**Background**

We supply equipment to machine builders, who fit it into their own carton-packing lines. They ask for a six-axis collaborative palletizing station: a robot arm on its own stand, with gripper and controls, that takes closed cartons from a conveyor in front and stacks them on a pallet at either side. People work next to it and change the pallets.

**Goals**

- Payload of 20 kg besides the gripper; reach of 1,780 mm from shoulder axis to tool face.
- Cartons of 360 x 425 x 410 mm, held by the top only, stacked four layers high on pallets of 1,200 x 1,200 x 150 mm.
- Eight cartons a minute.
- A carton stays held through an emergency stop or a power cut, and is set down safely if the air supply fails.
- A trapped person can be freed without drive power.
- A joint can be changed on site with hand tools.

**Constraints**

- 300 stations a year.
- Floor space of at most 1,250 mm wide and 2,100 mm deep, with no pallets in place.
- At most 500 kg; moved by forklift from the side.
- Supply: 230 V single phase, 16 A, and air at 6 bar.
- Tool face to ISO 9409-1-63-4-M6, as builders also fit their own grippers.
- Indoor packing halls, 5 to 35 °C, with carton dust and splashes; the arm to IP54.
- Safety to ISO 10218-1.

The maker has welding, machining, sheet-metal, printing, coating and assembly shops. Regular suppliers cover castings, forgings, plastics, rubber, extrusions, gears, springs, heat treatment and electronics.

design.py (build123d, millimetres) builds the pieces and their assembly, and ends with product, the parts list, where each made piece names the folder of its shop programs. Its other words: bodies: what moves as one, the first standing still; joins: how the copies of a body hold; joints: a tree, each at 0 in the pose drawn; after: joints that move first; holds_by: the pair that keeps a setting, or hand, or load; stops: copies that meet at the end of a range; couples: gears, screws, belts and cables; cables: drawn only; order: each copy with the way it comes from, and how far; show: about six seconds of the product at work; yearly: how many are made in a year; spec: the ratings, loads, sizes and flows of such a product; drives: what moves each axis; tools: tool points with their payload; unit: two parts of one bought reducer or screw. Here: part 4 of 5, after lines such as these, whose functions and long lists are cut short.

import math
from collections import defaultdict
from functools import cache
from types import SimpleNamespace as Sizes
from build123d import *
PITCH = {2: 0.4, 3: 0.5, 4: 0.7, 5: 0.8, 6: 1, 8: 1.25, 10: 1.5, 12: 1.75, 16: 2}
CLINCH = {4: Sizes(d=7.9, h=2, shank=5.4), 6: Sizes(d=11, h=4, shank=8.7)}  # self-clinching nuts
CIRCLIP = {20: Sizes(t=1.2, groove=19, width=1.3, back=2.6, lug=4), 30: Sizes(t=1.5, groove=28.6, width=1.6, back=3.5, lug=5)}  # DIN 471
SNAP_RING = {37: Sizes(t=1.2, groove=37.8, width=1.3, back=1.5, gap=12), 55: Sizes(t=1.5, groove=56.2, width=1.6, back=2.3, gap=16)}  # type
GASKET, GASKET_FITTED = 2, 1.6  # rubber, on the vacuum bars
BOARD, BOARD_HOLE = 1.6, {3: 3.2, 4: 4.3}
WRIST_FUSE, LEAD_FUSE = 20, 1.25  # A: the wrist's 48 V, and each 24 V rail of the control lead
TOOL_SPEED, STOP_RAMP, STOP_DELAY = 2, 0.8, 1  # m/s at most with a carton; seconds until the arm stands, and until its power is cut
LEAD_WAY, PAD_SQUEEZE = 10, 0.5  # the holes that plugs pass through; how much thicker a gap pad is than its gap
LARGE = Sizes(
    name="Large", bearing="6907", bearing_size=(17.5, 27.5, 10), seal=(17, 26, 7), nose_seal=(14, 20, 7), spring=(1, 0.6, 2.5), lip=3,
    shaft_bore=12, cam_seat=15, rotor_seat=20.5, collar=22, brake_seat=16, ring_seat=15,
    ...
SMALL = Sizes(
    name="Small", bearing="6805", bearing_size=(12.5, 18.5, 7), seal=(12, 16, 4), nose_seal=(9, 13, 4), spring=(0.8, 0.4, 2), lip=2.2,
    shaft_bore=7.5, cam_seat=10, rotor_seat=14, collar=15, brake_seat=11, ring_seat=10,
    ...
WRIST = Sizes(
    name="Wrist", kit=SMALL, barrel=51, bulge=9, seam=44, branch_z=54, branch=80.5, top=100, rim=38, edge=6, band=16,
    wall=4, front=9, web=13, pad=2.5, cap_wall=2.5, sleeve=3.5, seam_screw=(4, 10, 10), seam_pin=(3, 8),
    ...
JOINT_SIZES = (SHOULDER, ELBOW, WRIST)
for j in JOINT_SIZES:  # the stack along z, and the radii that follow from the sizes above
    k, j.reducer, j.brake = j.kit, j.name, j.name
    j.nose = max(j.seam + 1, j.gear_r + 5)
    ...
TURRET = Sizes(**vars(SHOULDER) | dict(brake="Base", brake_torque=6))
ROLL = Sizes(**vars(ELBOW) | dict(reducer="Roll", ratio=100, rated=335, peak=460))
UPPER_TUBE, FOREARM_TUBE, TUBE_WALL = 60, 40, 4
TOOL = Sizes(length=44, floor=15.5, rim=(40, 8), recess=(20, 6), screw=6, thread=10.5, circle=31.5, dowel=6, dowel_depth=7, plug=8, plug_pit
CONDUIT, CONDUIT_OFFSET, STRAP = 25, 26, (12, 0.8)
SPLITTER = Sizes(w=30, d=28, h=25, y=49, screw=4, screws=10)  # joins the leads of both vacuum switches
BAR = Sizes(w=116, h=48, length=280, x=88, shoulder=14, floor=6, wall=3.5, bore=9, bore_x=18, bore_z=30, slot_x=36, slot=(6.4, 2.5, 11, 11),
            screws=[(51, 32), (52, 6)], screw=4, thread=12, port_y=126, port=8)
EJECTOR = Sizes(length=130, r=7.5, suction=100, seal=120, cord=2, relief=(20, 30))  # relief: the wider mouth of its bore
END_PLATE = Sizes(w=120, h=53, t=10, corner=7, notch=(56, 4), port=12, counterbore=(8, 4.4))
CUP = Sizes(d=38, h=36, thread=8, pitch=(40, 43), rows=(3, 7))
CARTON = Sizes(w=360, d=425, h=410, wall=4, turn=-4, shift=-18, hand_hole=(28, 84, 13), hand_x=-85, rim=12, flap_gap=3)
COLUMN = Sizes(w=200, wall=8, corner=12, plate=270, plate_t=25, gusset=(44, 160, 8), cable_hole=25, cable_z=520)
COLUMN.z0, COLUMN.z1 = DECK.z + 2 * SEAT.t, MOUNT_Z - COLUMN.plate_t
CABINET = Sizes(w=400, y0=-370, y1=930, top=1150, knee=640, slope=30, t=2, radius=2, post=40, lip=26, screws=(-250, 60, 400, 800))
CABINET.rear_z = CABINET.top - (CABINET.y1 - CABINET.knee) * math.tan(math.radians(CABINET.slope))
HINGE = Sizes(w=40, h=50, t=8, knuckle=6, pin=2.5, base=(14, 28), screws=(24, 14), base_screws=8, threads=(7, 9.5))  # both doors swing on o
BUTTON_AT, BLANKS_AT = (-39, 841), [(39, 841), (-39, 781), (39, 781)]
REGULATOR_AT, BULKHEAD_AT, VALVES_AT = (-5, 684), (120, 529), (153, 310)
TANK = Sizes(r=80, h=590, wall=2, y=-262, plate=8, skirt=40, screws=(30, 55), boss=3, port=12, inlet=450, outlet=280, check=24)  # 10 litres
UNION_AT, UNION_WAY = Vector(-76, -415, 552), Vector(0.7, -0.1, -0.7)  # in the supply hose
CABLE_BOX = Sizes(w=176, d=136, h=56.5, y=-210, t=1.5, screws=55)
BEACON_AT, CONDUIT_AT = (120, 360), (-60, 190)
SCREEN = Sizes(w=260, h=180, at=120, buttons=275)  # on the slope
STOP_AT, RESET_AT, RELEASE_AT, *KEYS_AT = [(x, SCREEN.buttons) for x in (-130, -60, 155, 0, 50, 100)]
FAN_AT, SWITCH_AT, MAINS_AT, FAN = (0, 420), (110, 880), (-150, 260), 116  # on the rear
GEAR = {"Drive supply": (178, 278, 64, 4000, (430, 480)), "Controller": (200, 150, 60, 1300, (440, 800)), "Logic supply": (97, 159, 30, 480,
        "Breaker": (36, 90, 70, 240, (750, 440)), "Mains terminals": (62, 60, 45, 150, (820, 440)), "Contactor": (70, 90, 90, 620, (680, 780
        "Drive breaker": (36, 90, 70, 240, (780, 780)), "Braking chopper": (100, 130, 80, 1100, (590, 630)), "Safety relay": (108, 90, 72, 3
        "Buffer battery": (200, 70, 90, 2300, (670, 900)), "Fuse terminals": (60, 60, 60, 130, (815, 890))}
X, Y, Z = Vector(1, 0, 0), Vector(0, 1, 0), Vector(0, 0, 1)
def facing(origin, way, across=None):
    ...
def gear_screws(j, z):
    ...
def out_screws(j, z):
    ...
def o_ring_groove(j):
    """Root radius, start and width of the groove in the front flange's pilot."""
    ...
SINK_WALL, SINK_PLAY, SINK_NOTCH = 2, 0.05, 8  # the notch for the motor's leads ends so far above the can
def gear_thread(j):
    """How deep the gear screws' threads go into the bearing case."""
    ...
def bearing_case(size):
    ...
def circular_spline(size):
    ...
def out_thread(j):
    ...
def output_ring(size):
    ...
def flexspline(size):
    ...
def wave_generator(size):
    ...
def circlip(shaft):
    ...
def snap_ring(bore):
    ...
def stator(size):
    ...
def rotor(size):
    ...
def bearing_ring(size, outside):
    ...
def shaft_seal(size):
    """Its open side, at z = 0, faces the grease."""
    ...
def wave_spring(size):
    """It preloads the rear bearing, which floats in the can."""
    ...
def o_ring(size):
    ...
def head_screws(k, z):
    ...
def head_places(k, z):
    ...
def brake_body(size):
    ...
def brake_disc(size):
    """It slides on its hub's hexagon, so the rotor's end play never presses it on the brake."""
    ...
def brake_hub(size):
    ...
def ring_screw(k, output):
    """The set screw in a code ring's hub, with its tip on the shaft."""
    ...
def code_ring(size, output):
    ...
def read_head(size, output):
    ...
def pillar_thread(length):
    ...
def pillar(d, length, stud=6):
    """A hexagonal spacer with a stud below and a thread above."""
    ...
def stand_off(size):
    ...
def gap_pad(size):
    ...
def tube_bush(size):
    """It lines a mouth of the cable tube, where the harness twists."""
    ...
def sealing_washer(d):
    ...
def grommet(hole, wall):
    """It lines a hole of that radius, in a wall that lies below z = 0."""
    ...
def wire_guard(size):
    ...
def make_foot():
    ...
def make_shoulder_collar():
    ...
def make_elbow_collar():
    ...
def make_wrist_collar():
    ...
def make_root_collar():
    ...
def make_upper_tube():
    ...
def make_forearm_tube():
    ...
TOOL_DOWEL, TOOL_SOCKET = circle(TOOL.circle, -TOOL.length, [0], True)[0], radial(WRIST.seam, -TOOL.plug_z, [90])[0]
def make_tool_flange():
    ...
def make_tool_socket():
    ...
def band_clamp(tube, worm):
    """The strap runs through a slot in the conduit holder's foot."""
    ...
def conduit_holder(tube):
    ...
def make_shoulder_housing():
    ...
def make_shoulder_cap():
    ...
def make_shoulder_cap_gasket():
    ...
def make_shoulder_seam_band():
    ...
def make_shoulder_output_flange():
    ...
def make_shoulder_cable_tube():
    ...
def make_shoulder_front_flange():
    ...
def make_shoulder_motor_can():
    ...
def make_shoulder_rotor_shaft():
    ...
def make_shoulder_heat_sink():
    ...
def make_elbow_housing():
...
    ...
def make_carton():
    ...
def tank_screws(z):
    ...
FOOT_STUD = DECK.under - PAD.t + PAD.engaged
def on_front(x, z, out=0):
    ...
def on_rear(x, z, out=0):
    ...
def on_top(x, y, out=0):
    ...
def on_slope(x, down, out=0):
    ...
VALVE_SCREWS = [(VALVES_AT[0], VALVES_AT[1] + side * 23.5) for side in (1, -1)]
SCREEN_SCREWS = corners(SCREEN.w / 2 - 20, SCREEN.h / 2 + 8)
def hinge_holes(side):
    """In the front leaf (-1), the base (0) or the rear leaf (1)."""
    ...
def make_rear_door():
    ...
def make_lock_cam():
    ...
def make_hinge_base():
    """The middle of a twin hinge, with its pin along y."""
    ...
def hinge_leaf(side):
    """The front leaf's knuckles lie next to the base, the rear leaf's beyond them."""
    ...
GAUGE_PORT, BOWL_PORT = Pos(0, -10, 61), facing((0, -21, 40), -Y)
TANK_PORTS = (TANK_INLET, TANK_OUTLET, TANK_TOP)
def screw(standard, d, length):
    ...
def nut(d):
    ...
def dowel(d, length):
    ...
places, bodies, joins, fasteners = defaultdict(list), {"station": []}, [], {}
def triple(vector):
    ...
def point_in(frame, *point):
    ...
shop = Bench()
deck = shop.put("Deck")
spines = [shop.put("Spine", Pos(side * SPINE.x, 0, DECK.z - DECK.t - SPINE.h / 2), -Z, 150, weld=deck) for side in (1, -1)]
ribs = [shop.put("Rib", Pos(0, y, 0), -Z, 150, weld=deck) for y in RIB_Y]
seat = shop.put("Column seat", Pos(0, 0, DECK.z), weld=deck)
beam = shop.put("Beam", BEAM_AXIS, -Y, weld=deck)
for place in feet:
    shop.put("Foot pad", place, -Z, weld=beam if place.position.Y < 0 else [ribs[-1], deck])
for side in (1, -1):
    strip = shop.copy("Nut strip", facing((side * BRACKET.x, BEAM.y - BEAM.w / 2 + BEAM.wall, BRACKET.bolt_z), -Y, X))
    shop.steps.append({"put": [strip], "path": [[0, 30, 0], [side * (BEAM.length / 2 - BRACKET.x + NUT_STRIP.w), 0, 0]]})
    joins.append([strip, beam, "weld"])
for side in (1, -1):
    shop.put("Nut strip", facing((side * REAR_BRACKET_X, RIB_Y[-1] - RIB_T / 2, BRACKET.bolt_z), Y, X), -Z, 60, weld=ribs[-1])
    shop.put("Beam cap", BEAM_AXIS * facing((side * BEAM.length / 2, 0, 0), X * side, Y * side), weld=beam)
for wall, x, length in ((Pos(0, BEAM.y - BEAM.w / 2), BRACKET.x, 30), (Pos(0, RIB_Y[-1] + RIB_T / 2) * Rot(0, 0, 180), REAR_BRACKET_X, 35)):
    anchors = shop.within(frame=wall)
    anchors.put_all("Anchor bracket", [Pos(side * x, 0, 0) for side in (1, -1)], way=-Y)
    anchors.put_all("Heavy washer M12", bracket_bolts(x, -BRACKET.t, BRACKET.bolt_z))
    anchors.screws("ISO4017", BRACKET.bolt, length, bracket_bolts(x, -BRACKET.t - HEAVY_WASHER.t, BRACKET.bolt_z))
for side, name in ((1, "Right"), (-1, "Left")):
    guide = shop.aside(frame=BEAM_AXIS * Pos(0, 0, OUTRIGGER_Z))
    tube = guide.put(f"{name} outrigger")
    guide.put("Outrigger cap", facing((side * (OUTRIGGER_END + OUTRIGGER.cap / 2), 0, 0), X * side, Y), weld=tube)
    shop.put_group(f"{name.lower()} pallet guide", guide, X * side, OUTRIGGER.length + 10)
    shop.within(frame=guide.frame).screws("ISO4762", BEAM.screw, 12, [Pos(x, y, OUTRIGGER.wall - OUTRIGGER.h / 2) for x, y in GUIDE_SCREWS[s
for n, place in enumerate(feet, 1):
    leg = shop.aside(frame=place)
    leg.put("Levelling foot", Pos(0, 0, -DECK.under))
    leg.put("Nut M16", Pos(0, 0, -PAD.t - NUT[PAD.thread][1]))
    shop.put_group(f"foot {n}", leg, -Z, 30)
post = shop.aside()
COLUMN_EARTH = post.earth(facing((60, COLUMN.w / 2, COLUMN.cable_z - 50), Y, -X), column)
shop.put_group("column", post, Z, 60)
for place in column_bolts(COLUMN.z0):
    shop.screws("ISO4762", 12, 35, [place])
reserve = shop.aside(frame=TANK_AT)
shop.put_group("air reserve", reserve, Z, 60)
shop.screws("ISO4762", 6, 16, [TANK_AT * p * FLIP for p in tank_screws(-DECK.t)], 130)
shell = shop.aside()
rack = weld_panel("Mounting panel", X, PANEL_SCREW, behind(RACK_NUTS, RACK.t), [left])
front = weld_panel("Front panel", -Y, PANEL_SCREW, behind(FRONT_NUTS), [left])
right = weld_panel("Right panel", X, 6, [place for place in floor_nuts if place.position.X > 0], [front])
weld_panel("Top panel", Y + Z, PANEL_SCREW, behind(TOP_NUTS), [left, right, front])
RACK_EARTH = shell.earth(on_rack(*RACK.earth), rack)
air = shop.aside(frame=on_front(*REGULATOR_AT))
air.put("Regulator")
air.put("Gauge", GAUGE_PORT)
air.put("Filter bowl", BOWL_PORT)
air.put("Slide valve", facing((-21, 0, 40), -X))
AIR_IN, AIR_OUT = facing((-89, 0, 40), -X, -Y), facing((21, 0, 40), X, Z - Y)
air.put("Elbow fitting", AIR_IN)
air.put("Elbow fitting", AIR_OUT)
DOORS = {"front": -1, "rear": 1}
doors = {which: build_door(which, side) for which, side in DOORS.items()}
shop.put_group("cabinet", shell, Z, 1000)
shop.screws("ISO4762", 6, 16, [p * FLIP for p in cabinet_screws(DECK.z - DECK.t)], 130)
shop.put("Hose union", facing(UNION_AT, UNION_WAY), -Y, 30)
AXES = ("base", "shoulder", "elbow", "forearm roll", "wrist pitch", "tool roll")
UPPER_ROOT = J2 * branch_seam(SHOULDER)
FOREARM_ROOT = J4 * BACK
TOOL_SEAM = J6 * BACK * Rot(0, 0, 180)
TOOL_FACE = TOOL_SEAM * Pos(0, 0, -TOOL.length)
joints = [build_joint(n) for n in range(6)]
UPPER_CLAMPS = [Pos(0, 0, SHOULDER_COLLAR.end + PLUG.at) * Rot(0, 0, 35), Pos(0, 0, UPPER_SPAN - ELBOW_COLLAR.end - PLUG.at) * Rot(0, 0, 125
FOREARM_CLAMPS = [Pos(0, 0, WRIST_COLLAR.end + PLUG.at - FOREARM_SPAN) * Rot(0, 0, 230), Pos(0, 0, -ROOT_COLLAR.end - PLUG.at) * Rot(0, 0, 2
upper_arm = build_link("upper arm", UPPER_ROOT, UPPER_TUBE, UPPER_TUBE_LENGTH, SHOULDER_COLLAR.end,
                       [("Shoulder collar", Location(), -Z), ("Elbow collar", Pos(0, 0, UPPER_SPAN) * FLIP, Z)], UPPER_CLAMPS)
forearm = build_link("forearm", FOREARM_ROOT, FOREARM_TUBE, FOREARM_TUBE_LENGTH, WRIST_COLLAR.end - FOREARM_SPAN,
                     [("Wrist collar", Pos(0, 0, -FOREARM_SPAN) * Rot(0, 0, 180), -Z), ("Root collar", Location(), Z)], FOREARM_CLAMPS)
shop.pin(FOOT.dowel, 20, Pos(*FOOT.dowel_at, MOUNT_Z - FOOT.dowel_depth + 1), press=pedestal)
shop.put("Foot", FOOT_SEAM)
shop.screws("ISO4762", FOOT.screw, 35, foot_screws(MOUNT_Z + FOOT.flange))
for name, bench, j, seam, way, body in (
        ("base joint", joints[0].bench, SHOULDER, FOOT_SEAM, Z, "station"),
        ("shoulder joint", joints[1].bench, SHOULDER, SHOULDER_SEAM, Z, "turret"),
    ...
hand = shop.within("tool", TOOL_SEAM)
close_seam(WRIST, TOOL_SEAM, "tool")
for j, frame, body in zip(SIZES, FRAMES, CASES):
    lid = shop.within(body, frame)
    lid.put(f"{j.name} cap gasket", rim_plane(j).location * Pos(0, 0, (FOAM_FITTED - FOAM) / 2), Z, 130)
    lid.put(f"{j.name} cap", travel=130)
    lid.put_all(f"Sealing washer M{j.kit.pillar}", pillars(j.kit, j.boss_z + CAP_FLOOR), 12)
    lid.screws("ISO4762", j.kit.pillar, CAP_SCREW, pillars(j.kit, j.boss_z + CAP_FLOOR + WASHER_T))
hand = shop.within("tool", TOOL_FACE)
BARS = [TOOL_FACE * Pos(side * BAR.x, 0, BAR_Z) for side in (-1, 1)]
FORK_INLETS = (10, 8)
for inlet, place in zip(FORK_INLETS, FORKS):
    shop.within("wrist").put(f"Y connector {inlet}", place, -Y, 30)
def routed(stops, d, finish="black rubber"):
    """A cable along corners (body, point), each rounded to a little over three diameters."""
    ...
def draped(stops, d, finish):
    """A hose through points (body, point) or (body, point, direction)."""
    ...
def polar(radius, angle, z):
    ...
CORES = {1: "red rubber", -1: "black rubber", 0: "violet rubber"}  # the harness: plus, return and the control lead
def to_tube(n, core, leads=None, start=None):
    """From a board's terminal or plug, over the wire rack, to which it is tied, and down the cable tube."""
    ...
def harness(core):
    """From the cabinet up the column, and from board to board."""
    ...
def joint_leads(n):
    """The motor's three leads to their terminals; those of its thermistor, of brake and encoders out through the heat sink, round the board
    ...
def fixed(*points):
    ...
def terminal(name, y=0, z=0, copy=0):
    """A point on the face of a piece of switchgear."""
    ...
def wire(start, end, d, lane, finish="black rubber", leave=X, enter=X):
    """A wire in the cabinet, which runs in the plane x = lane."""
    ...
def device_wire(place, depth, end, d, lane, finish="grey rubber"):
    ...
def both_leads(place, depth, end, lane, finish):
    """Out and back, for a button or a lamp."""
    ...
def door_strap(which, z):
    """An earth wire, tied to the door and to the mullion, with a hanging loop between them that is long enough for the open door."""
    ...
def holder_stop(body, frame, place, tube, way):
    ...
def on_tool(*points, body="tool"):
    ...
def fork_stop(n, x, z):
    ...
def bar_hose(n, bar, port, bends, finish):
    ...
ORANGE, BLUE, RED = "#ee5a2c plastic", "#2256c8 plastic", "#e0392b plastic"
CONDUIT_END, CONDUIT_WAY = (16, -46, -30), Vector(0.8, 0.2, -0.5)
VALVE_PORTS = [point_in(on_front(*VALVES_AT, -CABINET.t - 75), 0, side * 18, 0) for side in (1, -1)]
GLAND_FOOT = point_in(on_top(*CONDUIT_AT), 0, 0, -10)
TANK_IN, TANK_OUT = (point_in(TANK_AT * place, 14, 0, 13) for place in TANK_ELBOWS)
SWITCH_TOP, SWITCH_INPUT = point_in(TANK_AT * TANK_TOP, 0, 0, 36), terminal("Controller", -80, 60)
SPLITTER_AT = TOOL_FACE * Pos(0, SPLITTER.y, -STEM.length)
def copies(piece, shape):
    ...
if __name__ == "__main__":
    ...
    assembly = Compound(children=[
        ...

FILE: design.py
        *copies("Rear door", make_rear_door()),  # Rear door
        *copies("Hinge base", make_hinge_base()),  # Hinge base
        *copies("Front hinge leaf", hinge_leaf(-1)),  # Front hinge leaf
        *copies("Rear hinge leaf", hinge_leaf(1)),  # Rear hinge leaf
        *copies("Lock cam", make_lock_cam()),  # Lock cam
        *copies("Shoulder housing", make_shoulder_housing()),  # Shoulder housing
        *copies("Shoulder motor can", make_shoulder_motor_can()),  # Shoulder motor can
        *copies("Large wave spring", wave_spring("Large")),  # Large wave spring
        *copies("Bearing 6907 outer ring", bearing_ring(LARGE.bearing_size, True)),  # Bearing 6907 outer ring
        *copies("Bearing 6907 inner ring", bearing_ring(LARGE.bearing_size, False)),  # Bearing 6907 inner ring
        *copies("Shoulder stator", stator("Shoulder")),  # Shoulder stator
        *copies("Shoulder rotor shaft", make_shoulder_rotor_shaft()),  # Shoulder rotor shaft
        *copies("Shoulder rotor", rotor("Shoulder")),  # Shoulder rotor
        *copies("Shoulder front flange", make_shoulder_front_flange()),  # Shoulder front flange
        *copies("Large shaft seal", shaft_seal(LARGE.seal)),  # Large shaft seal
        *copies("Large nose seal", shaft_seal(LARGE.nose_seal)),  # Large nose seal
        *copies("Circlip 30", circlip(30)),  # Circlip 30
        *copies("Snap ring 55", snap_ring(55)),  # Snap ring 55
        *copies("Large brake hub", brake_hub("Large")),  # Large brake hub
        *copies("Shoulder O ring", o_ring("Shoulder")),  # Shoulder O ring
        *copies("Shoulder bearing case", bearing_case("Shoulder")),  # Shoulder bearing case
        *copies("Shoulder circular spline", circular_spline("Shoulder")),  # Shoulder circular spline
        *copies("Shoulder output ring", output_ring("Shoulder")),  # Shoulder output ring
        *copies("Shoulder flexspline", flexspline("Shoulder")),  # Shoulder flexspline
        *copies("Shoulder wave generator", wave_generator("Shoulder")),  # Shoulder wave generator
        *copies("Shoulder output flange", make_shoulder_output_flange()),  # Shoulder output flange
        *copies("Shoulder cable tube", make_shoulder_cable_tube()),  # Shoulder cable tube
        *copies("Base brake", brake_body("Large")),  # Base brake
        *copies("Base brake disc", brake_disc("Large")),  # Base brake disc
        *copies("Shoulder brake", brake_body("Large")),  # Shoulder brake
        *copies("Shoulder brake disc", brake_disc("Large")),  # Shoulder brake disc
        *copies("Shoulder heat sink", make_shoulder_heat_sink()),  # Shoulder heat sink

        *copies("Large motor code ring", code_ring("Large", False)),  # Large motor code ring
        *copies("Large output code ring", code_ring("Large", True)),  # Large output code ring
        *copies("Large motor read head", read_head("Large", False)),  # Large motor read head
        *copies("Large output read head", read_head("Large", True)),  # Large output read head
        *copies("Bearing 6704 outer ring", bearing_ring(LARGE.tube_bearing_size, True)),  # Bearing 6704 outer ring
        *copies("Bearing 6704 inner ring", bearing_ring(LARGE.tube_bearing_size, False)),  # Bearing 6704 inner ring
        *copies("Lead grommet", grommet(LEAD_WAY / 2, SINK_WALL)),  # Lead grommet
        *copies("Large gap pad", gap_pad("Large")),  # Large gap pad
        *copies("Sleeve M4", stand_off("Large")),  # Sleeve M4
        *copies("Spacer M4x38", pillar(4, 38)),  # Spacer M4x38
        *copies("Large drive board", make_large_drive_board()),  # Large drive board
        *copies("Spacer M4x12", pillar(4, 12, LARGE.stud)),  # Spacer M4x12
        *copies("Large wire rack", make_large_wire_rack()),  # Large wire rack
        *copies("Large wire guard", wire_guard("Large")),  # Large wire guard
        *copies("Large tube bush", tube_bush("Large")),  # Large tube bush
        *copies("Spacer M4x8", pillar(4, 8)),  # Spacer M4x8
        *copies("Elbow housing", make_elbow_housing()),  # Elbow housing
        *copies("Elbow motor can", make_elbow_motor_can()),  # Elbow motor can
        *copies("Elbow stator", stator("Elbow")),  # Elbow stator
        *copies("Elbow rotor shaft", make_elbow_rotor_shaft()),  # Elbow rotor shaft
        *copies("Elbow rotor", rotor("Elbow")),  # Elbow rotor
        *copies("Elbow front flange", make_elbow_front_flange()),  # Elbow front flange
        *copies("Elbow O ring", o_ring("Elbow")),  # Elbow O ring
        *copies("Elbow bearing case", bearing_case("Elbow")),  # Elbow bearing case
        *copies("Elbow circular spline", circular_spline("Elbow")),  # Elbow circular spline
        *copies("Elbow output ring", output_ring("Elbow")),  # Elbow output ring
        *copies("Elbow flexspline", flexspline("Elbow")),  # Elbow flexspline
        *copies("Elbow wave generator", wave_generator("Elbow")),  # Elbow wave generator
        *copies("Elbow output flange", make_elbow_output_flange()),  # Elbow output flange
        *copies("Elbow cable tube", make_elbow_cable_tube()),  # Elbow cable tube
        *copies("Elbow brake", brake_body("Large")),  # Elbow brake
        *copies("Elbow brake disc", brake_disc("Large")),  # Elbow brake disc
        *copies("Elbow heat sink", make_elbow_heat_sink()),  # Elbow heat sink
        *copies("Roll bearing case", bearing_case("Elbow")),  # Roll bearing case
        *copies("Roll circular spline", circular_spline("Elbow")),  # Roll circular spline
        *copies("Roll output ring", output_ring("Elbow")),  # Roll output ring
        *copies("Roll flexspline", flexspline("Elbow")),  # Roll flexspline
        *copies("Roll wave generator", wave_generator("Elbow")),  # Roll wave generator
        *copies("Wrist housing", make_wrist_housing()),  # Wrist housing
        *copies("Wrist motor can", make_wrist_motor_can()),  # Wrist motor can
        *copies("Small wave spring", wave_spring("Small")),  # Small wave spring
        *copies("Bearing 6805 outer ring", bearing_ring(SMALL.bearing_size, True)),  # Bearing 6805 outer ring
        *copies("Bearing 6805 inner ring", bearing_ring(SMALL.bearing_size, False)),  # Bearing 6805 inner ring
        *copies("Wrist stator", stator("Wrist")),  # Wrist stator
        *copies("Wrist rotor shaft", make_wrist_rotor_shaft()),  # Wrist rotor shaft
        *copies("Wrist rotor", rotor("Wrist")),  # Wrist rotor
        *copies("Wrist front flange", make_wrist_front_flange()),  # Wrist front flange
        *copies("Small shaft seal", shaft_seal(SMALL.seal)),  # Small shaft seal
        *copies("Small nose seal", shaft_seal(SMALL.nose_seal)),  # Small nose seal
        *copies("Circlip 20", circlip(20)),  # Circlip 20
        *copies("Snap ring 37", snap_ring(37)),  # Snap ring 37
        *copies("Small brake hub", brake_hub("Small")),  # Small brake hub
        *copies("Wrist O ring", o_ring("Wrist")),  # Wrist O ring
        *copies("Wrist bearing case", bearing_case("Wrist")),  # Wrist bearing case
        *copies("Wrist circular spline", circular_spline("Wrist")),  # Wrist circular spline
        *copies("Wrist output ring", output_ring("Wrist")),  # Wrist output ring
        *copies("Wrist flexspline", flexspline("Wrist")),  # Wrist flexspline
        *copies("Wrist wave generator", wave_generator("Wrist")),  # Wrist wave generator
        *copies("Wrist output flange", make_wrist_output_flange()),  # Wrist output flange
        *copies("Wrist cable tube", make_wrist_cable_tube()),  # Wrist cable tube
        *copies("Wrist brake", brake_body("Small")),  # Wrist brake
        *copies("Wrist brake disc", brake_disc("Small")),  # Wrist brake disc
        *copies("Wrist heat sink", make_wrist_heat_sink()),  # Wrist heat sink
        *copies("Small motor code ring", code_ring("Small", False)),  # Small motor code ring
        *copies("Small output code ring", code_ring("Small", True)),  # Small output code ring
        *copies("Small motor read head", read_head("Small", False)),  # Small motor read head
        *copies("Small output read head", read_head("Small", True)),  # Small output read head
        *copies("Bearing 6701 outer ring", bearing_ring(SMALL.tube_bearing_size, True)),  # Bearing 6701 outer ring
        *copies("Bearing 6701 inner ring", bearing_ring(SMALL.tube_bearing_size, False)),  # Bearing 6701 inner ring
        *copies("Small gap pad", gap_pad("Small")),  # Small gap pad
        *copies("Sleeve M3", stand_off("Small")),  # Sleeve M3
        *copies("Spacer M3x26", pillar(3, 26)),  # Spacer M3x26
        *copies("Small drive board", make_small_drive_board()),  # Small drive board
        *copies("Spacer M3x8", pillar(3, 8, SMALL.stud)),  # Spacer M3x8
        *copies("Small wire rack", make_small_wire_rack()),  # Small wire rack
        *copies("Small wire guard", wire_guard("Small")),  # Small wire guard
        *copies("Small tube bush", tube_bush("Small")),  # Small tube bush
        *copies("Spacer M3x6", pillar(3, 6)),  # Spacer M3x6
        *copies("Upper tube", make_upper_tube()),  # Upper tube
        *copies("Upper arm band clamp", band_clamp(UPPER_TUBE, -100)),  # Upper arm band clamp
        *copies("Upper arm conduit holder", conduit_holder(UPPER_TUBE)),  # Upper arm conduit holder
        *copies("Shoulder collar", make_shoulder_collar()),  # Shoulder collar
        *copies("Elbow collar", make_elbow_collar()),  # Elbow collar
        *copies("Forearm tube", make_forearm_tube()),  # Forearm tube
        *copies("Forearm band clamp", band_clamp(FOREARM_TUBE, 100)),  # Forearm band clamp
        *copies("Forearm conduit holder", conduit_holder(FOREARM_TUBE)),  # Forearm conduit holder
        *copies("Root collar", make_root_collar()),  # Root collar
        *copies("Wrist collar", make_wrist_collar()),  # Wrist collar
        *copies("Foot", make_foot()),  # Foot
        *copies("Shoulder seam band", make_shoulder_seam_band()),  # Shoulder seam band
        *copies("Elbow seam band", make_elbow_seam_band()),  # Elbow seam band
        *copies("Forearm seam band", make_elbow_seam_band()),  # Forearm seam band
        *copies("Wrist seam band", make_wrist_seam_band()),  # Wrist seam band
        *copies("Tool flange", make_tool_flange()),  # Tool flange
        *copies("Tool socket", make_tool_socket()),  # Tool socket
        *copies("Shoulder cap gasket", make_shoulder_cap_gasket()),  # Shoulder cap gasket
        *copies("Shoulder cap", make_shoulder_cap()),  # Shoulder cap
        *copies("Sealing washer M4", sealing_washer(4)),  # Sealing washer M4
        *copies("Elbow cap gasket", make_elbow_cap_gasket()),  # Elbow cap gasket
        *copies("Elbow cap", make_elbow_cap()),  # Elbow cap
        *copies("Wrist cap gasket", make_wrist_cap_gasket()),  # Wrist cap gasket
        *copies("Wrist cap", make_wrist_cap()),  # Wrist cap
        *copies("Sealing washer M3", sealing_washer(3)),  # Sealing washer M3
        *copies("Stem", make_stem()),  # Stem
        *copies("Sensor splitter", make_splitter()),  # Sensor splitter
        *copies("Bridge", make_bridge()),  # Bridge
        *copies("Vacuum bar", make_vacuum_bar()),  # Vacuum bar
        *copies("Slot nut", make_slot_nut()),  # Slot nut
        *copies("End gasket", make_end_gasket()),  # End gasket
        *copies("End plate", make_end_plate()),  # End plate
        *copies("Port plug", make_port_plug()),  # Port plug
        *copies("Vacuum switch", make_vacuum_switch()),  # Vacuum switch
        *copies("Ejector", make_ejector()),  # Ejector
        *copies("Ejector O ring", make_ejector_ring()),  # Ejector O ring
        *copies("Suction cup", make_suction_cup()),  # Suction cup
        *copies("Push fitting", make_push_fitting()),  # Push fitting
        *copies("Check fitting", make_push_fitting()),  # Check fitting
        *copies("Nut M6", nut(6)),  # Nut M6
        *copies("Y connector 10", y_connector(10)),  # Y connector 10
        *copies("Y connector 8", y_connector(8)),  # Y connector 8
        *copies("Carton", make_carton()),  # Carton
        *copies("Button screw M4x10", screw("ISO7380", 4, 10)),  # Button screw M4x10
        *copies("Button screw M4x6", screw("ISO7380", 4, 6)),  # Button screw M4x6
        *copies("Button screw M4x8", screw("ISO7380", 4, 8)),  # Button screw M4x8
        *copies("Button screw M5x20", screw("ISO7380", 5, 20)),  # Button screw M5x20
        *copies("Button screw M5x6", screw("ISO7380", 5, 6)),  # Button screw M5x6
        *copies("Button screw M5x8", screw("ISO7380", 5, 8)),  # Button screw M5x8
        *copies("Button screw M6x10", screw("ISO7380", 6, 10)),  # Button screw M6x10
        *copies("Cap screw M10x25", screw("ISO4762", 10, 25)),  # Cap screw M10x25
        *copies("Cap screw M10x35", screw("ISO4762", 10, 35)),  # Cap screw M10x35
        *copies("Cap screw M12x35", screw("ISO4762", 12, 35)),  # Cap screw M12x35
        *copies("Cap screw M2x10", screw("ISO4762", 2, 10)),  # Cap screw M2x10
        *copies("Cap screw M3x12", screw("ISO4762", 3, 12)),  # Cap screw M3x12
        *copies("Cap screw M3x20", screw("ISO4762", 3, 20)),  # Cap screw M3x20
        *copies("Cap screw M3x8", screw("ISO4762", 3, 8)),  # Cap screw M3x8
        *copies("Cap screw M4x16", screw("ISO4762", 4, 16)),  # Cap screw M4x16
        *copies("Cap screw M4x30", screw("ISO4762", 4, 30)),  # Cap screw M4x30
        *copies("Cap screw M4x45", screw("ISO4762", 4, 45)),  # Cap screw M4x45
        *copies("Cap screw M4x8", screw("ISO4762", 4, 8)),  # Cap screw M4x8
        *copies("Cap screw M6x12", screw("ISO4762", 6, 12)),  # Cap screw M6x12
        *copies("Cap screw M6x16", screw("ISO4762", 6, 16)),  # Cap screw M6x16
        *copies("Cap screw M6x20", screw("ISO4762", 6, 20)),  # Cap screw M6x20
        *copies("Cap screw M6x60", screw("ISO4762", 6, 60)),  # Cap screw M6x60
        *copies("Cap screw M8x20", screw("ISO4762", 8, 20)),  # Cap screw M8x20
        *copies("Cap screw M8x70", screw("ISO4762", 8, 70)),  # Cap screw M8x70
        *copies("Countersunk screw M3x10", screw("ISO10642", 3, 10)),  # Countersunk screw M3x10
        *copies("Countersunk screw M4x10", screw("ISO10642", 4, 10)),  # Countersunk screw M4x10
        *copies("Countersunk screw M4x12", screw("ISO10642", 4, 12)),  # Countersunk screw M4x12
        *copies("Countersunk screw M5x16", screw("ISO10642", 5, 16)),  # Countersunk screw M5x16
        *copies("Countersunk screw M6x16", screw("ISO10642", 6, 16)),  # Countersunk screw M6x16
        *copies("Dowel 3x8", dowel(3, 8)),  # Dowel 3x8
        *copies("Dowel 3x16", dowel(3, 16)),  # Dowel 3x16
        *copies("Dowel 4x10", dowel(4, 10)),  # Dowel 4x10
        *copies("Dowel 5x12", dowel(5, 12)),  # Dowel 5x12
        *copies("Dowel 5x24", dowel(5, 24)),  # Dowel 5x24
        *copies("Dowel 6x10", dowel(6, 10)),  # Dowel 6x10
        *copies("Dowel 6x14", dowel(6, 14)),  # Dowel 6x14
        *copies("Dowel 6x28", dowel(6, 28)),  # Dowel 6x28
        *copies("Dowel 8x20", dowel(8, 20)),  # Dowel 8x20
        *copies("Hexagon bolt M12x30", screw("ISO4017", 12, 30)),  # Hexagon bolt M12x30
        *copies("Hexagon bolt M12x35", screw("ISO4017", 12, 35)),  # Hexagon bolt M12x35
        *copies("Set screw M2x3", screw("ISO4026", 2, 3)),  # Set screw M2x3
        *copies("Set screw M3x4", screw("ISO4026", 3, 4)),  # Set screw M3x4
        *copies("Set screw M6x30", screw("ISO4026", 6, 30)),  # Set screw M6x30
        *copies("Set screw M8x6", screw("ISO4026", 8, 6)),  # Set screw M8x6
    ])

# ================================================================ product
SILVER, DARK, BLACK, GREY, BASE = "#c3cbcb paint", "#2b3033 plastic", "#1d2123 paint", "#b3bebb paint", "#25292b paint"
pieces = {name: {"bought": standard} for name, standard in fasteners.items()}


def made(name, material, finish=None):
    pieces[name] = {"folder": name.lower().replace(" ", "_"), "material": material, **({"finish": finish} if finish else {})}


def bought(name, what, finish, grams, material=None, threads=(), **more):
    pieces[name] = {"bought": what, "finish": finish, "grams": grams, **({"material": material} if material else {}), **({"threads": list(threads)} if threads else {}), **more}


def thread(male, d, place, z0, z1, pitch=None):
    return {"male": male, "d": d, "pitch": pitch or PITCH[d], "from": triple(point_in(place, 0, 0, z0)), "to": triple(point_in(place, 0, 0, z1))}


def neck(d=22):
    return [thread(True, d, Pos(), 0, -12, 1.5)]


for j in JOINT_SIZES:
    size = j.name
    made(f"{size} housing", "aluminium A356", SILVER)
    made(f"{size} cap", "PC-ABS", DARK)
    made(f"{size} cap gasket", "foam", "black rubber")  # closed-cell EPDM
    made(f"{size} seam band", "rubber EPDM", "#bcc5c5 plastic")
    made(f"{size} output flange", "aluminium 7075-T6", "aluminium")
    made(f"{size} cable tube", "aluminium 6061-T6", "aluminium")
    made(f"{size} front flange", "aluminium 6061-T6", "aluminium")
    made(f"{size} motor can", "aluminium 6061-T6", "aluminium")
    made(f"{size} rotor shaft", "alloy steel 42CrMo4", "steel")
    made(f"{size} heat sink", "aluminium 6061-T6", "aluminium")
    motor = f"frameless servo motor {2 * j.stator[1]} mm, 48 V {j.watts} W, {j.motor_torque} N m, {j.torque_constant} N m/A, {j.winding} ohm, with axial leads and a 10k thermistor"
    bought(f"{size} stator", motor, "copper", j.grams.stator)
    bought(f"{size} rotor", motor, "blackened steel", j.grams.rotor)
    pieces[f"{size} O ring"] = {"bought": f"ORING {2 * o_ring_groove(j)[0]:g}x{j.cord:g}", "material": "rubber NBR"}
pieces["Forearm seam band"] = pieces["Elbow seam band"] | {"finish": "black rubber"}
for j in (TURRET, *JOINT_SIZES):
    k, brake = j.kit, f"spring-applied brake {j.brake_torque} N m with floating disc, 24 V 10 W, held open at half voltage"
    taps = [thread(False, k.head_screw[0], place * p, 0, -2 * k.head_screw[0] - 1) for place in head_places(k, k.brake[2]) for p in head_screws(k, 0)]
    bought(f"{j.brake} brake", brake, "zinc steel", k.grams.brake[0], threads=taps)
    bought(f"{j.brake} brake disc", brake, "blackened steel", k.grams.brake[1])
for j in (*JOINT_SIZES, ROLL):
    reducer = f"strain wave reducer size {j.gear}, {j.ratio}:1, hollow, in a case built to order with a sealed crossed roller bearing for {j.tilt} N m"
    taps = {"output ring": [thread(False, j.out_screw[0], p, 0, -out_thread(j)) for p in out_screws(j, 0)],
            "bearing case": [thread(False, j.gear_screw[0], p, 0, -gear_thread(j)) for p in gear_screws(j, j.cam_z)]}
    for part, grams in zip(("bearing case", "circular spline", "output ring", "flexspline", "wave generator"), j.grams.gear):
        bought(f"{j.reducer} {part}", reducer, "steel", grams, threads=taps.get(part, ()))
for k in (LARGE, SMALL):
    kit, outer, shaft = k.name, k.bearing_size[1], 2 * k.cam_seat
    made(f"{kit} drive board", "FR4")
    made(f"{kit} wire rack", "aluminium 5052-H32", "aluminium")
    for number, (bore, race, width), masses in ((k.bearing, k.bearing_size, k.grams.bearing), (k.tube_bearing, k.tube_bearing_size, k.grams.tube_bearing)):
        for part, grams in zip(("inner", "outer"), masses):
            bought(f"Bearing {number} {part} ring", f"sealed ball bearing {number} ({2 * bore:g} x {2 * race:g} x {width})", "steel", grams)
    for which, (track, seat, width) in (("shaft", k.seal), ("nose", k.nose_seal)):
        bought(f"{kit} {which} seal", f"radial shaft seal {2 * track} x {2 * seat} x {width}", "black rubber", round((seat ** 2 - track ** 2) * width / 170), "rubber NBR")
    bought(f"{kit} wave spring", f"wave spring washer {2 * outer:g} mm, {k.spring[1]} thick, free height {k.spring[2]}", "steel", round(outer ** 2 / 250, 1), "spring steel", flexible=True)
    bought(f"Circlip {shaft}", f"circlip DIN 471 {shaft} x {CIRCLIP[shaft].t}", "blackened steel", round(shaft ** 2 / 280, 1), "spring steel", flexible=True)
    bought(f"Snap ring {2 * outer:g}", f"snap ring for bores SB {2 * outer:g} x {SNAP_RING[2 * outer].t}, a circlip without lugs", "blackened steel", round(outer ** 3 / 4800, 1), "spring steel", flexible=True)
    bought(f"{kit} brake hub", f"hexagon hub for a brake's disc, {k.brake_hub} across flats, bore {2 * k.brake_seat}", "steel", k.grams.brake[2])
    bought(f"{kit} gap pad", f"self-adhesive thermal pad {k.gap_pad[0]} x {k.gap_pad[1]} x {k.stand_off + PAD_SQUEEZE:g}, 5 W/m K", "grey rubber", round(0.003 * math.prod(k.gap_pad) * (k.stand_off + PAD_SQUEEZE), 1), "silicone")
    bought(f"Sleeve M{k.pillar}", f"spacer sleeve {BOARD_HOLE[k.pillar]} x {2 * k.pillar} x {k.stand_off}", "brass", round(0.018 * k.pillar ** 2 * k.stand_off, 1), "brass C360")
    bought(f"{kit} wire guard", f"rubber grommet for a {2 * k.rack[1]} mm hole in {k.rack[0]} mm sheet", "black rubber", 1, "rubber EPDM")
    bought(f"{kit} tube bush", f"flanged plastic bush {2 * k.bush[0]:g} x {2 * k.tube[0]:g} x {k.bush[1]:g}", "white plastic", round(k.bush[2] ** 2 * k.bush[3] / 150, 1), "acetal (POM)")
    bought(f"Sealing washer M{k.pillar}", f"bonded sealing washer M{k.pillar}", "zinc steel", 0.2)
    for which, kind, counter in (("motor", "incremental", ""), ("output", "absolute", " with a turn counter that keeps its count without power,")):
        bought(f"{kit} {which} code ring", f"magnetic ring {2 * k.ring[0]} mm on a hub, for {kind} encoder", "blackened steel", k.grams.ring,
               threads=[thread(False, k.ring_screw[0], ring_screw(k, which == "output"), 0, -k.ring_screw[1])])
        bought(f"{kit} {which} read head", f"{kind} encoder read head 3.3 V,{counter} for {2 * k.ring[0]} mm ring", "green plastic", k.grams.head)
SPACERS = {f"Spacer M{k.pillar}x{length}": (k.pillar, length, stud) for k in (LARGE, SMALL) for length, stud in zip(k.pillars, (6, k.stud, 6))} | {"Box spacer": (4, CABLE_BOX.h - CABLE_BOX.t, 6)}
for name, (d, length, stud) in SPACERS.items():
    bought(name, f"hexagonal spacer M{d} x {length:g}, female, with a stud of {stud}", "brass", round(0.02 * d * d * length, 1), "brass C360",
           [thread(True, d, Pos(), 0, -stud), thread(False, d, Pos(), length, length - pillar_thread(length))])

for name, finish in (("Foot", SILVER), ("Tool flange", "aluminium"), ("Upper tube", BLACK), ("Forearm tube", BLACK), ("Shoulder collar", BLACK), ("Elbow collar", BLACK), ("Root collar", BLACK),
                     ("Wrist collar", BLACK), ("Stem", "aluminium"), ("Bridge", "aluminium"), ("End plate", "#1c4fa0 paint")):
    made(name, "aluminium 6061-T6", finish)
made("Vacuum bar", "aluminium 6063-T6", "aluminium")
made("End gasket", "rubber NBR", "black rubber")
made("Rating plate", "aluminium 5052-H32", "#e6f0ec paint")
for name in ("Deck", "Spine", "Rib", "Column seat", "Beam", "Beam cap", "Foot pad", "Right outrigger", "Left outrigger", "Outrigger cap", "Anchor bracket", "Nut strip", "Column foot", "Column", "Gusset", "Pedestal plate"):
    made(name, "mild steel S235", BASE)
for name in ("Front panel", "Top panel", "Right panel", "Left panel", "Mounting panel", "Door frame", "Front door", "Rear door", "Hatch"):
    made(name, "steel DC01", GREY)
made("Door rib", "mild steel S235", GREY)
made("Mullion", "mild steel S235", GREY)
made("Cable box", "steel DC01", "#45484a paint")

for link in ("Upper arm", "Forearm"):
    holder = f"holder for {CONDUIT} mm conduit with a worm-drive clip of {STRAP[1]} mm stainless band, for the {link.lower()} tube"
    bought(f"{link} band clamp", holder, "stainless steel", 35, flexible=True)
    bought(f"{link} conduit holder", holder, "black plastic", 25)
bought("Tool socket", "M8 x 1 panel socket, 8 pins, 24 V 2 A", "nickel", 6, threads=[thread(True, TOOL.plug, Pos(), 0, -8, TOOL.plug_pitch)])
bought("Suction cup", f"bellows suction cup {CUP.d} mm with M8 nipple and flow restrictor", "#1a7fdc plastic", 13, threads=[thread(True, CUP.thread, Pos(), 0, -5.5)])
bought("Ejector", "multi-stage vacuum ejector cartridge with non-return valve and silencer, 4 to 6 bar, sucks 300 l/min on 105", "black plastic", 60, threads=[thread(True, END_PLATE.port, Pos(), 0, -9)])
pieces["Ejector O ring"] = {"bought": f"ORING {2 * EJECTOR_GROOVE:g}x{EJECTOR.cord}", "material": "rubber NBR"}
bought("Vacuum switch", "vacuum switch 12 to 24 V, NPN, M12", "black plastic", 18, threads=[thread(True, END_PLATE.port, Pos(), 0, -8)])
bought("Port plug", "screw plug M12", "blackened steel", 5, threads=[thread(True, END_PLATE.port, Pos(), 0, -8)])
bought("Push fitting", "push-in fitting M8 for 8 mm tube", "brass", 12, threads=[thread(True, BAR.port, Pos(), 0, -6)])
bought("Check fitting", "push-in fitting M8 for 8 mm tube, with non-return valve", "nickel", 13, threads=[thread(True, BAR.port, Pos(), 0, -6)])
bought("Sensor splitter", "passive distributor for two sensors, M8, 24 V 2 A", "white plastic", 25)
for inlet in FORK_INLETS:
    bought(f"Y connector {inlet}", f"push-in Y connector {inlet} to 2 x 8 mm", "black plastic", 14)
bought("Slot nut", "T-slot nut M6", "zinc steel", 5, threads=[thread(False, 6, Pos(), -BAR.slot[1], -BAR.slot[1] - BAR.nut)])
bought("Carton", f"corrugated carton {CARTON.w} x {CARTON.d} x {CARTON.h} with two plastic handles", "#a38c66 paint", 700, "card", prop=True)
pieces |= {f"Nut M{d}": {"bought": f"ISO4032 M{d}"} for d in (5, 6, 16)} | {f"Clinch nut M{d}": {"bought": f"CLINCH M{d}"} for d in CLINCH}
bought("Lead grommet", f"slit rubber grommet for a {LEAD_WAY} mm hole in a {SINK_WALL} mm wall", "black rubber", 0.5, "rubber EPDM")
bought("Column grommet", f"rubber grommet for a {COLUMN.cable_hole} mm hole in an {COLUMN.wall} mm wall", "black rubber", 3, "rubber EPDM")
bought("Heavy washer M12", "heavy washer DIN 7349 for M12", "zinc steel", 27)
bought("Levelling foot", "levelling foot 80 mm, M16, 15 kN", "zinc steel", 450, threads=[thread(True, 16, Pos(), 20, FOOT_STUD)])
for d in (22, 32):
    bought(f"Panel nut M{d}", f"lock nut M{d} x 1.5", "black plastic", 4, threads=[thread(False, d, Pos(), 0, -5, 1.5)])
for name, what, finish, grams in (("Front stop button", "emergency stop button 22 mm with a 30 mm head, two channels, 24 V", "red plastic", 60),
                                  ("Release switch", "key switch 22 mm, spring return, 24 V 4 A", "black plastic", 70), ("Reset button", "push button 22 mm, blue, 24 V", "blue plastic", 35), ("Run button", "push button 22 mm, 24 V", "green plastic", 35),
                                  ("Stop button", "emergency stop button 22 mm, two channels, 24 V", "red plastic", 70), ("Main switch", "main switch, two poles, 230 V 25 A", "red plastic", 160),
                                  ("Beacon", "signal beacon with buzzer 24 V 2 W", "#f2b62a plastic", 60), ("Bulkhead fitting", "bulkhead push-in fitting for 10 mm tube", "nickel", 45),
                                  ("Mains gland", "cable gland M22 with strain relief", "black plastic", 15), ("Lock case", "quarter-turn lock 22 mm with friction detent", "blackened steel", 35)):
    bought(name, what, finish, grams, threads=neck())
bought("Beacon dome", pieces["Beacon"]["bought"], "white plastic", 15)
bought("Lock spindle", pieces["Lock case"]["bought"], "chrome", 15, threads=[thread(False, 5, Pos(), -18, -10)])
bought("Lock cam", "cranked cam for quarter-turn lock", "zinc steel", 24)
bought("Conduit gland", "conduit gland M32", "black plastic", 25, threads=neck(32))
bought("Blanking plug", "snap-in blanking plug 22 mm", "#b3bebb plastic", 2, "PA6")
bought("Door pull", "snap-in recessed pull 30 x 96", "#33403f plastic", 12, "ABS")
for name, side, z, depth in (("Front hinge leaf", -1, 0, HINGE.threads[0]), ("Hinge base", 0, -CABINET.t, HINGE.threads[1]), ("Rear hinge leaf", 1, 0, HINGE.threads[0])):
    bought(name, "twin surface hinge 80 x 50 for two doors, 180 degrees, blind threads", "black paint", 80 if side else 35, threads=[thread(False, 5, Pos(*at), z, z + depth) for at in hinge_holes(side)])
bought("Regulator", "filter regulator, 10 bar", "black plastic", 220,
       threads=[*[thread(False, 12, facing((side * 21, 0, 40), X * side), 0, -10) for side in (1, -1)], thread(False, 10, GAUGE_PORT, 0, -7, 1), thread(False, 24, BOWL_PORT, 0, -5, 1.5)])
bought("Gauge", "pressure gauge 40 mm, 10 bar", "white plastic", 45, threads=[thread(True, 10, Pos(), 0, -6, 1)])
bought("Filter bowl", "filter bowl with drain, 10 bar", "#b9b8ad plastic", 40, threads=[thread(True, 24, Pos(), 0, -4.5, 1.5)])
bought("Slide valve", "hand slide valve 10 bar", "#1a8ae0 paint", 70, threads=[thread(True, 12, Pos(), 0, -8), thread(False, 12, Pos(), 68, 58)])
bought("Elbow fitting", "push-in elbow M12 for 10 mm tube", "black plastic", 25, threads=[thread(True, 12, Pos(), 0, -8)])
bought("Hose union", "push-in union for 10 mm tube", "black plastic", 12)
bought("Air tank", "upright air receiver 10 l, 16 bar, with drain cock", "blue paint", 6500,
       threads=[*[thread(False, TANK.port, place, 0, -12) for place in TANK_PORTS], *[thread(False, 6, place, 0, TANK.plate) for place in tank_screws(0)]])
bought("Check valve", "non-return valve M12, 10 bar", "brass", 35, threads=[thread(True, TANK.port, Pos(), 0, -8), thread(False, TANK.port, Pos(), TANK.check, TANK.check - 10)])
bought("Pressure switch", "pressure switch M12, 10 bar, 24 V, opens under 5.5 bar", "zinc steel", 70, threads=[thread(True, TANK.port, Pos(), 0, -8)])
bought("Valve block", "two solenoid valves 2/2, one normally open, one normally closed, 24 V 2 x 3 W, 10 bar", "aluminium", 420, threads=[thread(False, 6, Pos(0, z - VALVES_AT[1]), 0, 11) for _, z in VALVE_SCREWS])
bought("Touch screen", "touch screen 12 inch, 24 V 15 W", "black plastic", 1600, threads=[thread(False, 4, Pos(*at), 0, 7.5) for at in SCREEN_SCREWS])
bought("Earth lug", "earth ring lug M5 with serrated face", "zinc steel", 1.5, "brass C260")
bought("Tie mount", "self-adhesive cable tie mount 13 x 13, with cable tie", "white plastic", 0.4, "PA6")
bought("Earth stud", "weld stud M5 x 10", "steel", 1.6, "mild steel S235", [thread(True, 5, Pos(), 0.8, 10)])
bought("Filter fan", "filter fan 120 mm, 24 V 5 W", "light grey plastic", 380)
for name, what in (("Drive supply", "power supply 230 V to 48 V, 3000 W, with two fans; limited to 62 A, latches off after 1 s of overload"), ("Mains terminals", "terminal block L, N and 8 x PE, 230 V 32 A"),
                   ("Controller", "motion and safety controller 24 V 30 W, RS-485, 16 I/O, with safe limits on each axis and on the tool's speed"), ("Logic supply", "power supply 230 V to 24 V, 150 W"), ("Breaker", "circuit breaker, two poles, 230 V 16 A"),
                   ("Contactor", "safety contactor with mirror contact, 48 V DC 80 A, coil 24 V"), ("Drive breaker", "circuit breaker, 48 V DC 63 A, curve B"),
                   ("Braking chopper", "braking chopper 54 V with resistor (150 W, 3000 W for 1 s) and precharge circuit"),
                   ("Safety relay", f"safety relay 24 V, two channels, with outputs delayed by {STOP_DELAY} s and contactor feedback"),
                   ("Fuse terminals", f"terminal block 24 V with a 0 V bar and four fuses: 4 A, 2 A and 2 x {LEAD_FUSE} A"),
                   ("Buffer battery", "buffer battery 24 V 2 Ah, sealed lead, with charger and 10 A fuse")):
    bought(name, what, "zinc steel" if "supply" in name else "light grey plastic", GEAR[name][3])

# Supply rails
#   230 V 16 A   mains gland -> terminals -> main switch -> breaker -> drive supply and logic supply
#   Earth        from the terminals to the PE terminal of each supply, to a stud each on the mounting panel, the column and both doors, and to the drive supply's minus
#   0 V          a bond of 2.5 mm2 joins the logic supply's minus to the drive supply's: logic, brakes and RS-485 return through the 48 V return, which is never switched
#   48 V 62 A    drive supply -> 63 A breaker -> two contactors in series -> braking chopper -> J1 -> J2 -> J3 -> J4, in 2 x 10 mm2 (FEP, 80 A). The controller plans each move within these 62 A.
#                At each board the lugs of both lengths lie on one terminal, so the board's copper carries only its own motor's current.
#   48 V 20 A    fuse on the J4 board -> J5 -> J6, in 2 x 2.5 mm2 (FEP, 30 A)
#   24 V 6 A     logic supply -> buffer battery -> fuse terminals: 4 A for the controller (screen, buttons, beacon, pressure switch, both solenoid valves), 2 A for the safety relay (contactor coils),
#                1.25 A for each rail of the control lead, whose cores and plugs bear 2 A; the fan hangs on the supply
#   24 V 0.5 A   fuse -> a terminal of the safety relay, never switched -> control lead -> the logic of every board
#   24 V 0.95 A  fuse -> safety relay or release switch -> control lead -> the six brakes. They lift one after another with 0.42 A, and each board then pulses its brake down to half voltage,
#                0.1 A and 2.5 W. The lead's other pair is the controller's RS-485.
#   12 V, 3.3 V  made on each drive board from 24 V or 48 V, whichever is there, for its gate drivers, microcontroller and encoders
# On each drive board: motor <- three half bridges (orange leads of 6 and 1.5 mm2; rated and peak, rms: shoulder 48 and 60 A, elbow 29 and 40 A, wrist 12 and 16 A), brake <- low-side switch (red lead),
#   motor encoder -> timer input (white lead), output encoder -> serial input (blue lead), thermistor -> analogue input (grey lead). Vacuum switches -> splitter -> tool socket -> J6 board.
# Heat: "winding" is between two leads, cold, with half of each slot in copper. At rated torque the warm windings of shoulder, elbow and wrist lose 72, 66 and 45 W, with board and brake 95, 77 and 50 W,
#   which the can's flange leads to the housing: its skin ends 27, 26 and 39 K over the room. The controller slows the cycle when a winding reaches 100 C, or a microcontroller 85,
#   and keeps the mean heat of shoulder, elbow and wrist joints, gear friction included, to 52, 44 and 19 W: 15 K over the room, so that the skin stays within 50 C in a hall at 35.
# Stop, category 1: both channels of either stop button go to the safety relay. The drives ramp down within STOP_RAMP; after STOP_DELAY the relay opens both contactors
#   and the brakes' rail, whatever the software does. The chopper stays on the arm's side of the contactors, and the battery keeps the logic up for the same ramp when the mains fail.
#   While a vacuum switch reports a carton the tool keeps within TOOL_SPEED. Stopping the stretched arm's descent then asks 1,150 N m of the shoulder;
#   should its brake close at speed, 1,250 N m tilt the base's bearing.
# Freeing a person: with the contactors open, the release switch feeds the brakes' rail from the battery for as long as its key is held. The axis chosen on the screen lets go;
#   its shorted windings let it sink only slowly.
# Air, 6 bar: slide valve -> filter regulator -> non-return valve -> tank -> valve block. The normally open valve feeds the ejectors, so a carton stays on when power fails, and the tank empties
#   once air and power are both off. If the air fails, the pressure switch has the controller set the carton down, in 3 s at most: from 5.5 to 4 bar the tank runs both ejectors for over 4 s.
#   The normally closed valve blows off. Non-return valves in its ejector and its blow-off fitting shut each bar off from the room and from the other bar.
# The 48 V cores and the phases are drawn singly, other cores that run together as one cable; lugs and plugs on cables are left off
cables = [
    *[lead for core in CORES for lead in harness(core)],
    routed(to_tube(5, 0, start=SMALL.input_plug) + [("tool", point_in(TOOL_SEAM, 0, y, -TOOL.plug_z)) for y in (0, WRIST.branch_bore + 1)], SMALL.control),
    *[lead for n in range(6) for lead in joint_leads(n)],
    draped([("tool", point_in(TOOL_SEAM * TOOL_SOCKET, 0, 0, 10), Y), *on_tool((-10, 72, -10), (-14, 30, -70)), ("tool", point_in(SPLITTER_AT, 0, 0, SPLITTER.h + 8), -Z)], 4, "black rubber"),
    *[draped([("tool", point_in(SPLITTER_AT, side * SPLITTER.w / 5, SPLITTER.d / 2 + 8, SPLITTER.h / 2), Y), *on_tool((side * 12, 125, -180), (side * 30, 190, -194)),
              ("tool", point_in(frame * bar_end(1, GASKET_FITTED) * end_ports(END_PLATE.t)[1], 0, 0, 22), -Y)], 3, "black rubber") for side, frame in zip((-1, 1), BARS)],
    routed(fixed((MAINS_AT[0], 1400, 6), (MAINS_AT[0], 1200, 6), (MAINS_AT[0], 1100, MAINS_AT[1]), (MAINS_AT[0], 820, MAINS_AT[1]), terminal("Mains terminals", 0, -30) - X * 20), 10),

    device_wire(on_rear(*SWITCH_AT) * Pos(0, -5), 50, terminal("Mains terminals", 0, 0), 6, -5, "brown rubber"),
    device_wire(on_rear(*SWITCH_AT) * Pos(0, 5), 50, terminal("Breaker", 0, 30), 6, -20, "brown rubber"),
    wire(terminal("Breaker", 0, -30), terminal("Drive supply", 40, -120), 6, -60, "brown rubber"),
    wire(terminal("Breaker", -10, -15), terminal("Logic supply", 0, -60), 4, -85, "brown rubber"),
    wire(RACK_EARTH, terminal("Mains terminals", 10, 24), 3, -95, "green rubber", -Z),
    wire(COLUMN_EARTH, terminal("Mains terminals", 10, -16), 3, -75, "green rubber", -Z),
    wire(terminal("Drive supply", 65, -130), terminal("Mains terminals", 22, -24), 3, -68, "green rubber"),
    wire(terminal("Logic supply", 30, -30), terminal("Mains terminals", -12, 12), 3, -68, "green rubber"),
    # the 0 V bond, and the one place where both rails are earthed
    wire(terminal("Logic supply", -10, 60), terminal("Drive supply", 66, 90), 3, -92, "blue rubber"),
    wire(terminal("Drive supply", 60, 84), terminal("Mains terminals", -12, 24), 4, -78, "green rubber"),
    *[door_strap(which, 5 + 7 * side) for which, side in DOORS.items()],
    *[wire(start, end, LARGE.core, lane, CORES[core]) for start, end, lane, core in (
        (terminal("Drive supply", 40, 120), terminal("Drive breaker", 0, -30), -35, 1), (terminal("Drive breaker", 0, 30), terminal("Contactor", 15, 30), -60, 1),
        (terminal("Contactor", 15, -30), terminal("Contactor", 15, -30, 1), -60, 1), (terminal("Contactor", -15, 30, 1), terminal("Braking chopper", -30, 45), -45, 1),
        (terminal("Drive supply", 60, 90), terminal("Braking chopper", -30, -45), -70, -1))],
    wire(terminal("Logic supply", 0, 60), terminal("Buffer battery", -20, -20), 4, -24, "blue rubber"),
    wire(terminal("Buffer battery", 80, 20), terminal("Fuse terminals", -20, 20), 5, -68, "blue rubber"),
    wire(terminal("Fuse terminals", -20, -15), terminal("Controller", 80, 20), 4, -70, "blue rubber"),
    wire(terminal("Fuse terminals", 20, -20), terminal("Safety relay", 50, -38), 5, -78, "blue rubber"),
    wire(terminal("Controller", 80, -55), terminal("Safety relay", -40, 10), 4, -76, "grey rubber"),
    *[wire(terminal("Safety relay", -20 * n, 35), terminal("Contactor", -10, -10, n), 4, -72, "grey rubber") for n in range(2)],
    *[lead for place, depth, lane, z in ((on_slope(*STOP_AT), 45, -56, 0), (on_front(*BUTTON_AT), 45, 112, -30)) for side in (1, -1)
      for lead in both_leads(place * Pos(0, 4 * side), depth, terminal("Safety relay", 35, z + 5 * side), lane - 3 * side, "yellow rubber")],
    *both_leads(on_slope(*RESET_AT), 40, terminal("Safety relay", 45, 20), -40, "grey rubber"),
    device_wire(on_slope(*RELEASE_AT) * Pos(0, 4), 45, terminal("Fuse terminals", 20, 0), 3, -20, "red rubber"),
    device_wire(on_slope(*RELEASE_AT) * Pos(0, -4), 45, terminal("Safety relay", 45, 35), 3, -28, "red rubber"),
    *[lead for n, at in enumerate(KEYS_AT) for lead in both_leads(on_slope(*at), 40, terminal("Controller", 80 - 15 * n, 60), -50, "grey rubber")],
    device_wire(on_slope(0, SCREEN.at), 36, terminal("Controller", 20, 60), 5, -50),
    *both_leads(on_top(*BEACON_AT), 20, terminal("Controller", -10, 60), -50, "grey rubber"),
    device_wire(on_rear(*FAN_AT) * Pos(FAN / 2 - 6, FAN / 2 - 6), 45, terminal("Logic supply", 30, 60), 3, -90),
    wire(point_in(on_front(*VALVES_AT, -CABINET.t - 40), -20, 0, 0), terminal("Controller", -80, -40), 4, 124, "grey rubber", Y),
    routed(fixed(SWITCH_TOP, SWITCH_TOP + Z * 40, (-160, -160, SWITCH_INPUT.Z), (-160, 160, SWITCH_INPUT.Z), SWITCH_INPUT + Vector(30, -80, 0), SWITCH_INPUT + X * 30, SWITCH_INPUT), 4, "grey rubber"),
    # air: supply hose in two lengths, regulator to bulkhead, bulkhead to tank, tank to valves, valves to the conduit
    draped([("station", point_in(air.frame * AIR_IN, 14, 0, 13), -Z), *fixed((-108, -412, 600)), ("station", UNION_AT - UNION_WAY * 24, UNION_WAY), ("station", UNION_AT - UNION_WAY * 3, UNION_WAY)], 10, RED),
    draped([("station", UNION_AT + UNION_WAY * 3, UNION_WAY), ("station", UNION_AT + UNION_WAY * 24, UNION_WAY),
            *fixed((50, -440, 456), (211, -470, 397), (337, -480, 363), (551, -440, 320), (800, -330, 160), (1000, -150, 5), (1150, 50, 5))], 10, "black rubber"),
    draped([("station", point_in(air.frame * AIR_OUT, 14, 0, 13), -Y - Z), *fixed((36, -458, 620), (66, -468, 560), (108, -440, 532)), ("station", point_in(on_front(*BULKHEAD_AT), 0, 0, 10), Y)], 10, RED),
    routed(fixed(point_in(on_front(*BULKHEAD_AT), 0, 0, -16), (TANK_IN.X, TANK_IN.Y, BULKHEAD_AT[1]), TANK_IN), 10, RED),
    routed(fixed(TANK_OUT, TANK_OUT - Y * 40, (VALVES_AT[0], -352, 410), (VALVES_AT[0], -352, VALVES_AT[1] + 40)), 10, RED),
    *[routed(fixed(port, port + Y * 50, (150 + side * 8, -180, 440), (150 + side * 8, CONDUIT_AT[1], 440), GLAND_FOOT + Vector(side * 5.5, 0, -260), GLAND_FOOT + X * (side * 5.5)), d, finish)
      for port, side, d, finish in zip(VALVE_PORTS, (1, -1), FORK_INLETS, (ORANGE, BLUE))],
    # the conduit, and the tubes that leave it at the wrist
    draped([("station", GLAND_FOOT, Z), ("station", point_in(on_top(*CONDUIT_AT), 0, 0, 34), Z), *fixed((-140, 255, 1260), (-250, 400, 1250), (-215, 515, 1245), (-105, 465, 1250)),
            ("turret", (20, 310, 1268)), ("turret", (190, 262, 1268)), ("upper arm", (285, 160, 1370), Z),
            ("upper arm", (290, 40, 1505), -Y), holder_stop("upper arm", UPPER_ROOT, UPPER_CLAMPS[0], UPPER_TUBE, Z),
            ("upper arm", point_in(UPPER_ROOT, *polar(UPPER_TUBE + 16, 100, 300))), holder_stop("upper arm", UPPER_ROOT, UPPER_CLAMPS[1], UPPER_TUBE, Z),
            ("upper arm", (160, -705, 1825)), ("elbow block", (70, -790, 1915)), ("elbow block", (-9, -905, 1811)), ("elbow block", (8, -952, 1690)),
            holder_stop("forearm", FOREARM_ROOT, FOREARM_CLAMPS[1], FOREARM_TUBE, -Z), holder_stop("forearm", FOREARM_ROOT, FOREARM_CLAMPS[0], FOREARM_TUBE, -Z),
            ("forearm", (28, -1258, 1056)), ("wrist", (76, -1288, 965)), ("wrist", point_in(TOOL_FACE, *CONDUIT_END), CONDUIT_WAY)], CONDUIT, "black plastic"),
    draped([("wrist", point_in(TOOL_FACE, *CONDUIT_END), CONDUIT_WAY), *on_tool((72, -36, -18), (110, -30, 40), (96, -42, 86), (56, -60, 98), body="wrist"), fork_stop(0, 0, -14)], FORK_INLETS[0], ORANGE),
    draped([("wrist", point_in(TOOL_FACE, *CONDUIT_END), CONDUIT_WAY), *on_tool((76, -26, -48), (126, -10, -16), (106, -32, 20), (78, -62, 36), body="wrist"), fork_stop(1, 0, -14)], FORK_INLETS[1], BLUE),
    bar_hose(0, 0, SUPPLY_PORT, [(-44, -112, -6), (-88, -124, -72)], BLUE),
    bar_hose(0, 1, SUPPLY_PORT, [(-22, -112, -20), (24, -124, -100)], BLUE),
    bar_hose(1, 0, BLOW_PORT, [(-30, -116, -30), (-62, -126, -90)], ORANGE),
    bar_hose(1, 1, BLOW_PORT, [(6, -122, -50), (44, -126, -108)], ORANGE),
]


def arm_pose(base, shoulder, elbow, roll, tool):
    """The wrist makes up for shoulder and elbow, so that the carton stays level."""
    return dict(zip(AXES, (base, shoulder, elbow, roll, shoulder + elbow, tool)))


INSIDE = Pos(0, 0, 10)
CUP_MOUTH, EXHAUST = cup_places()[0] * Pos(0, 0, 20), EJECTOR_MOUTH * Pos(0, 0, 6)  # both bars have the same three ways: drive air, suction and blow-off

product = {
    "name": "Six-axis collaborative palletizing station",
    "yearly": 300,
    "pieces": pieces,
    "bodies": bodies,
    "joins": joins,
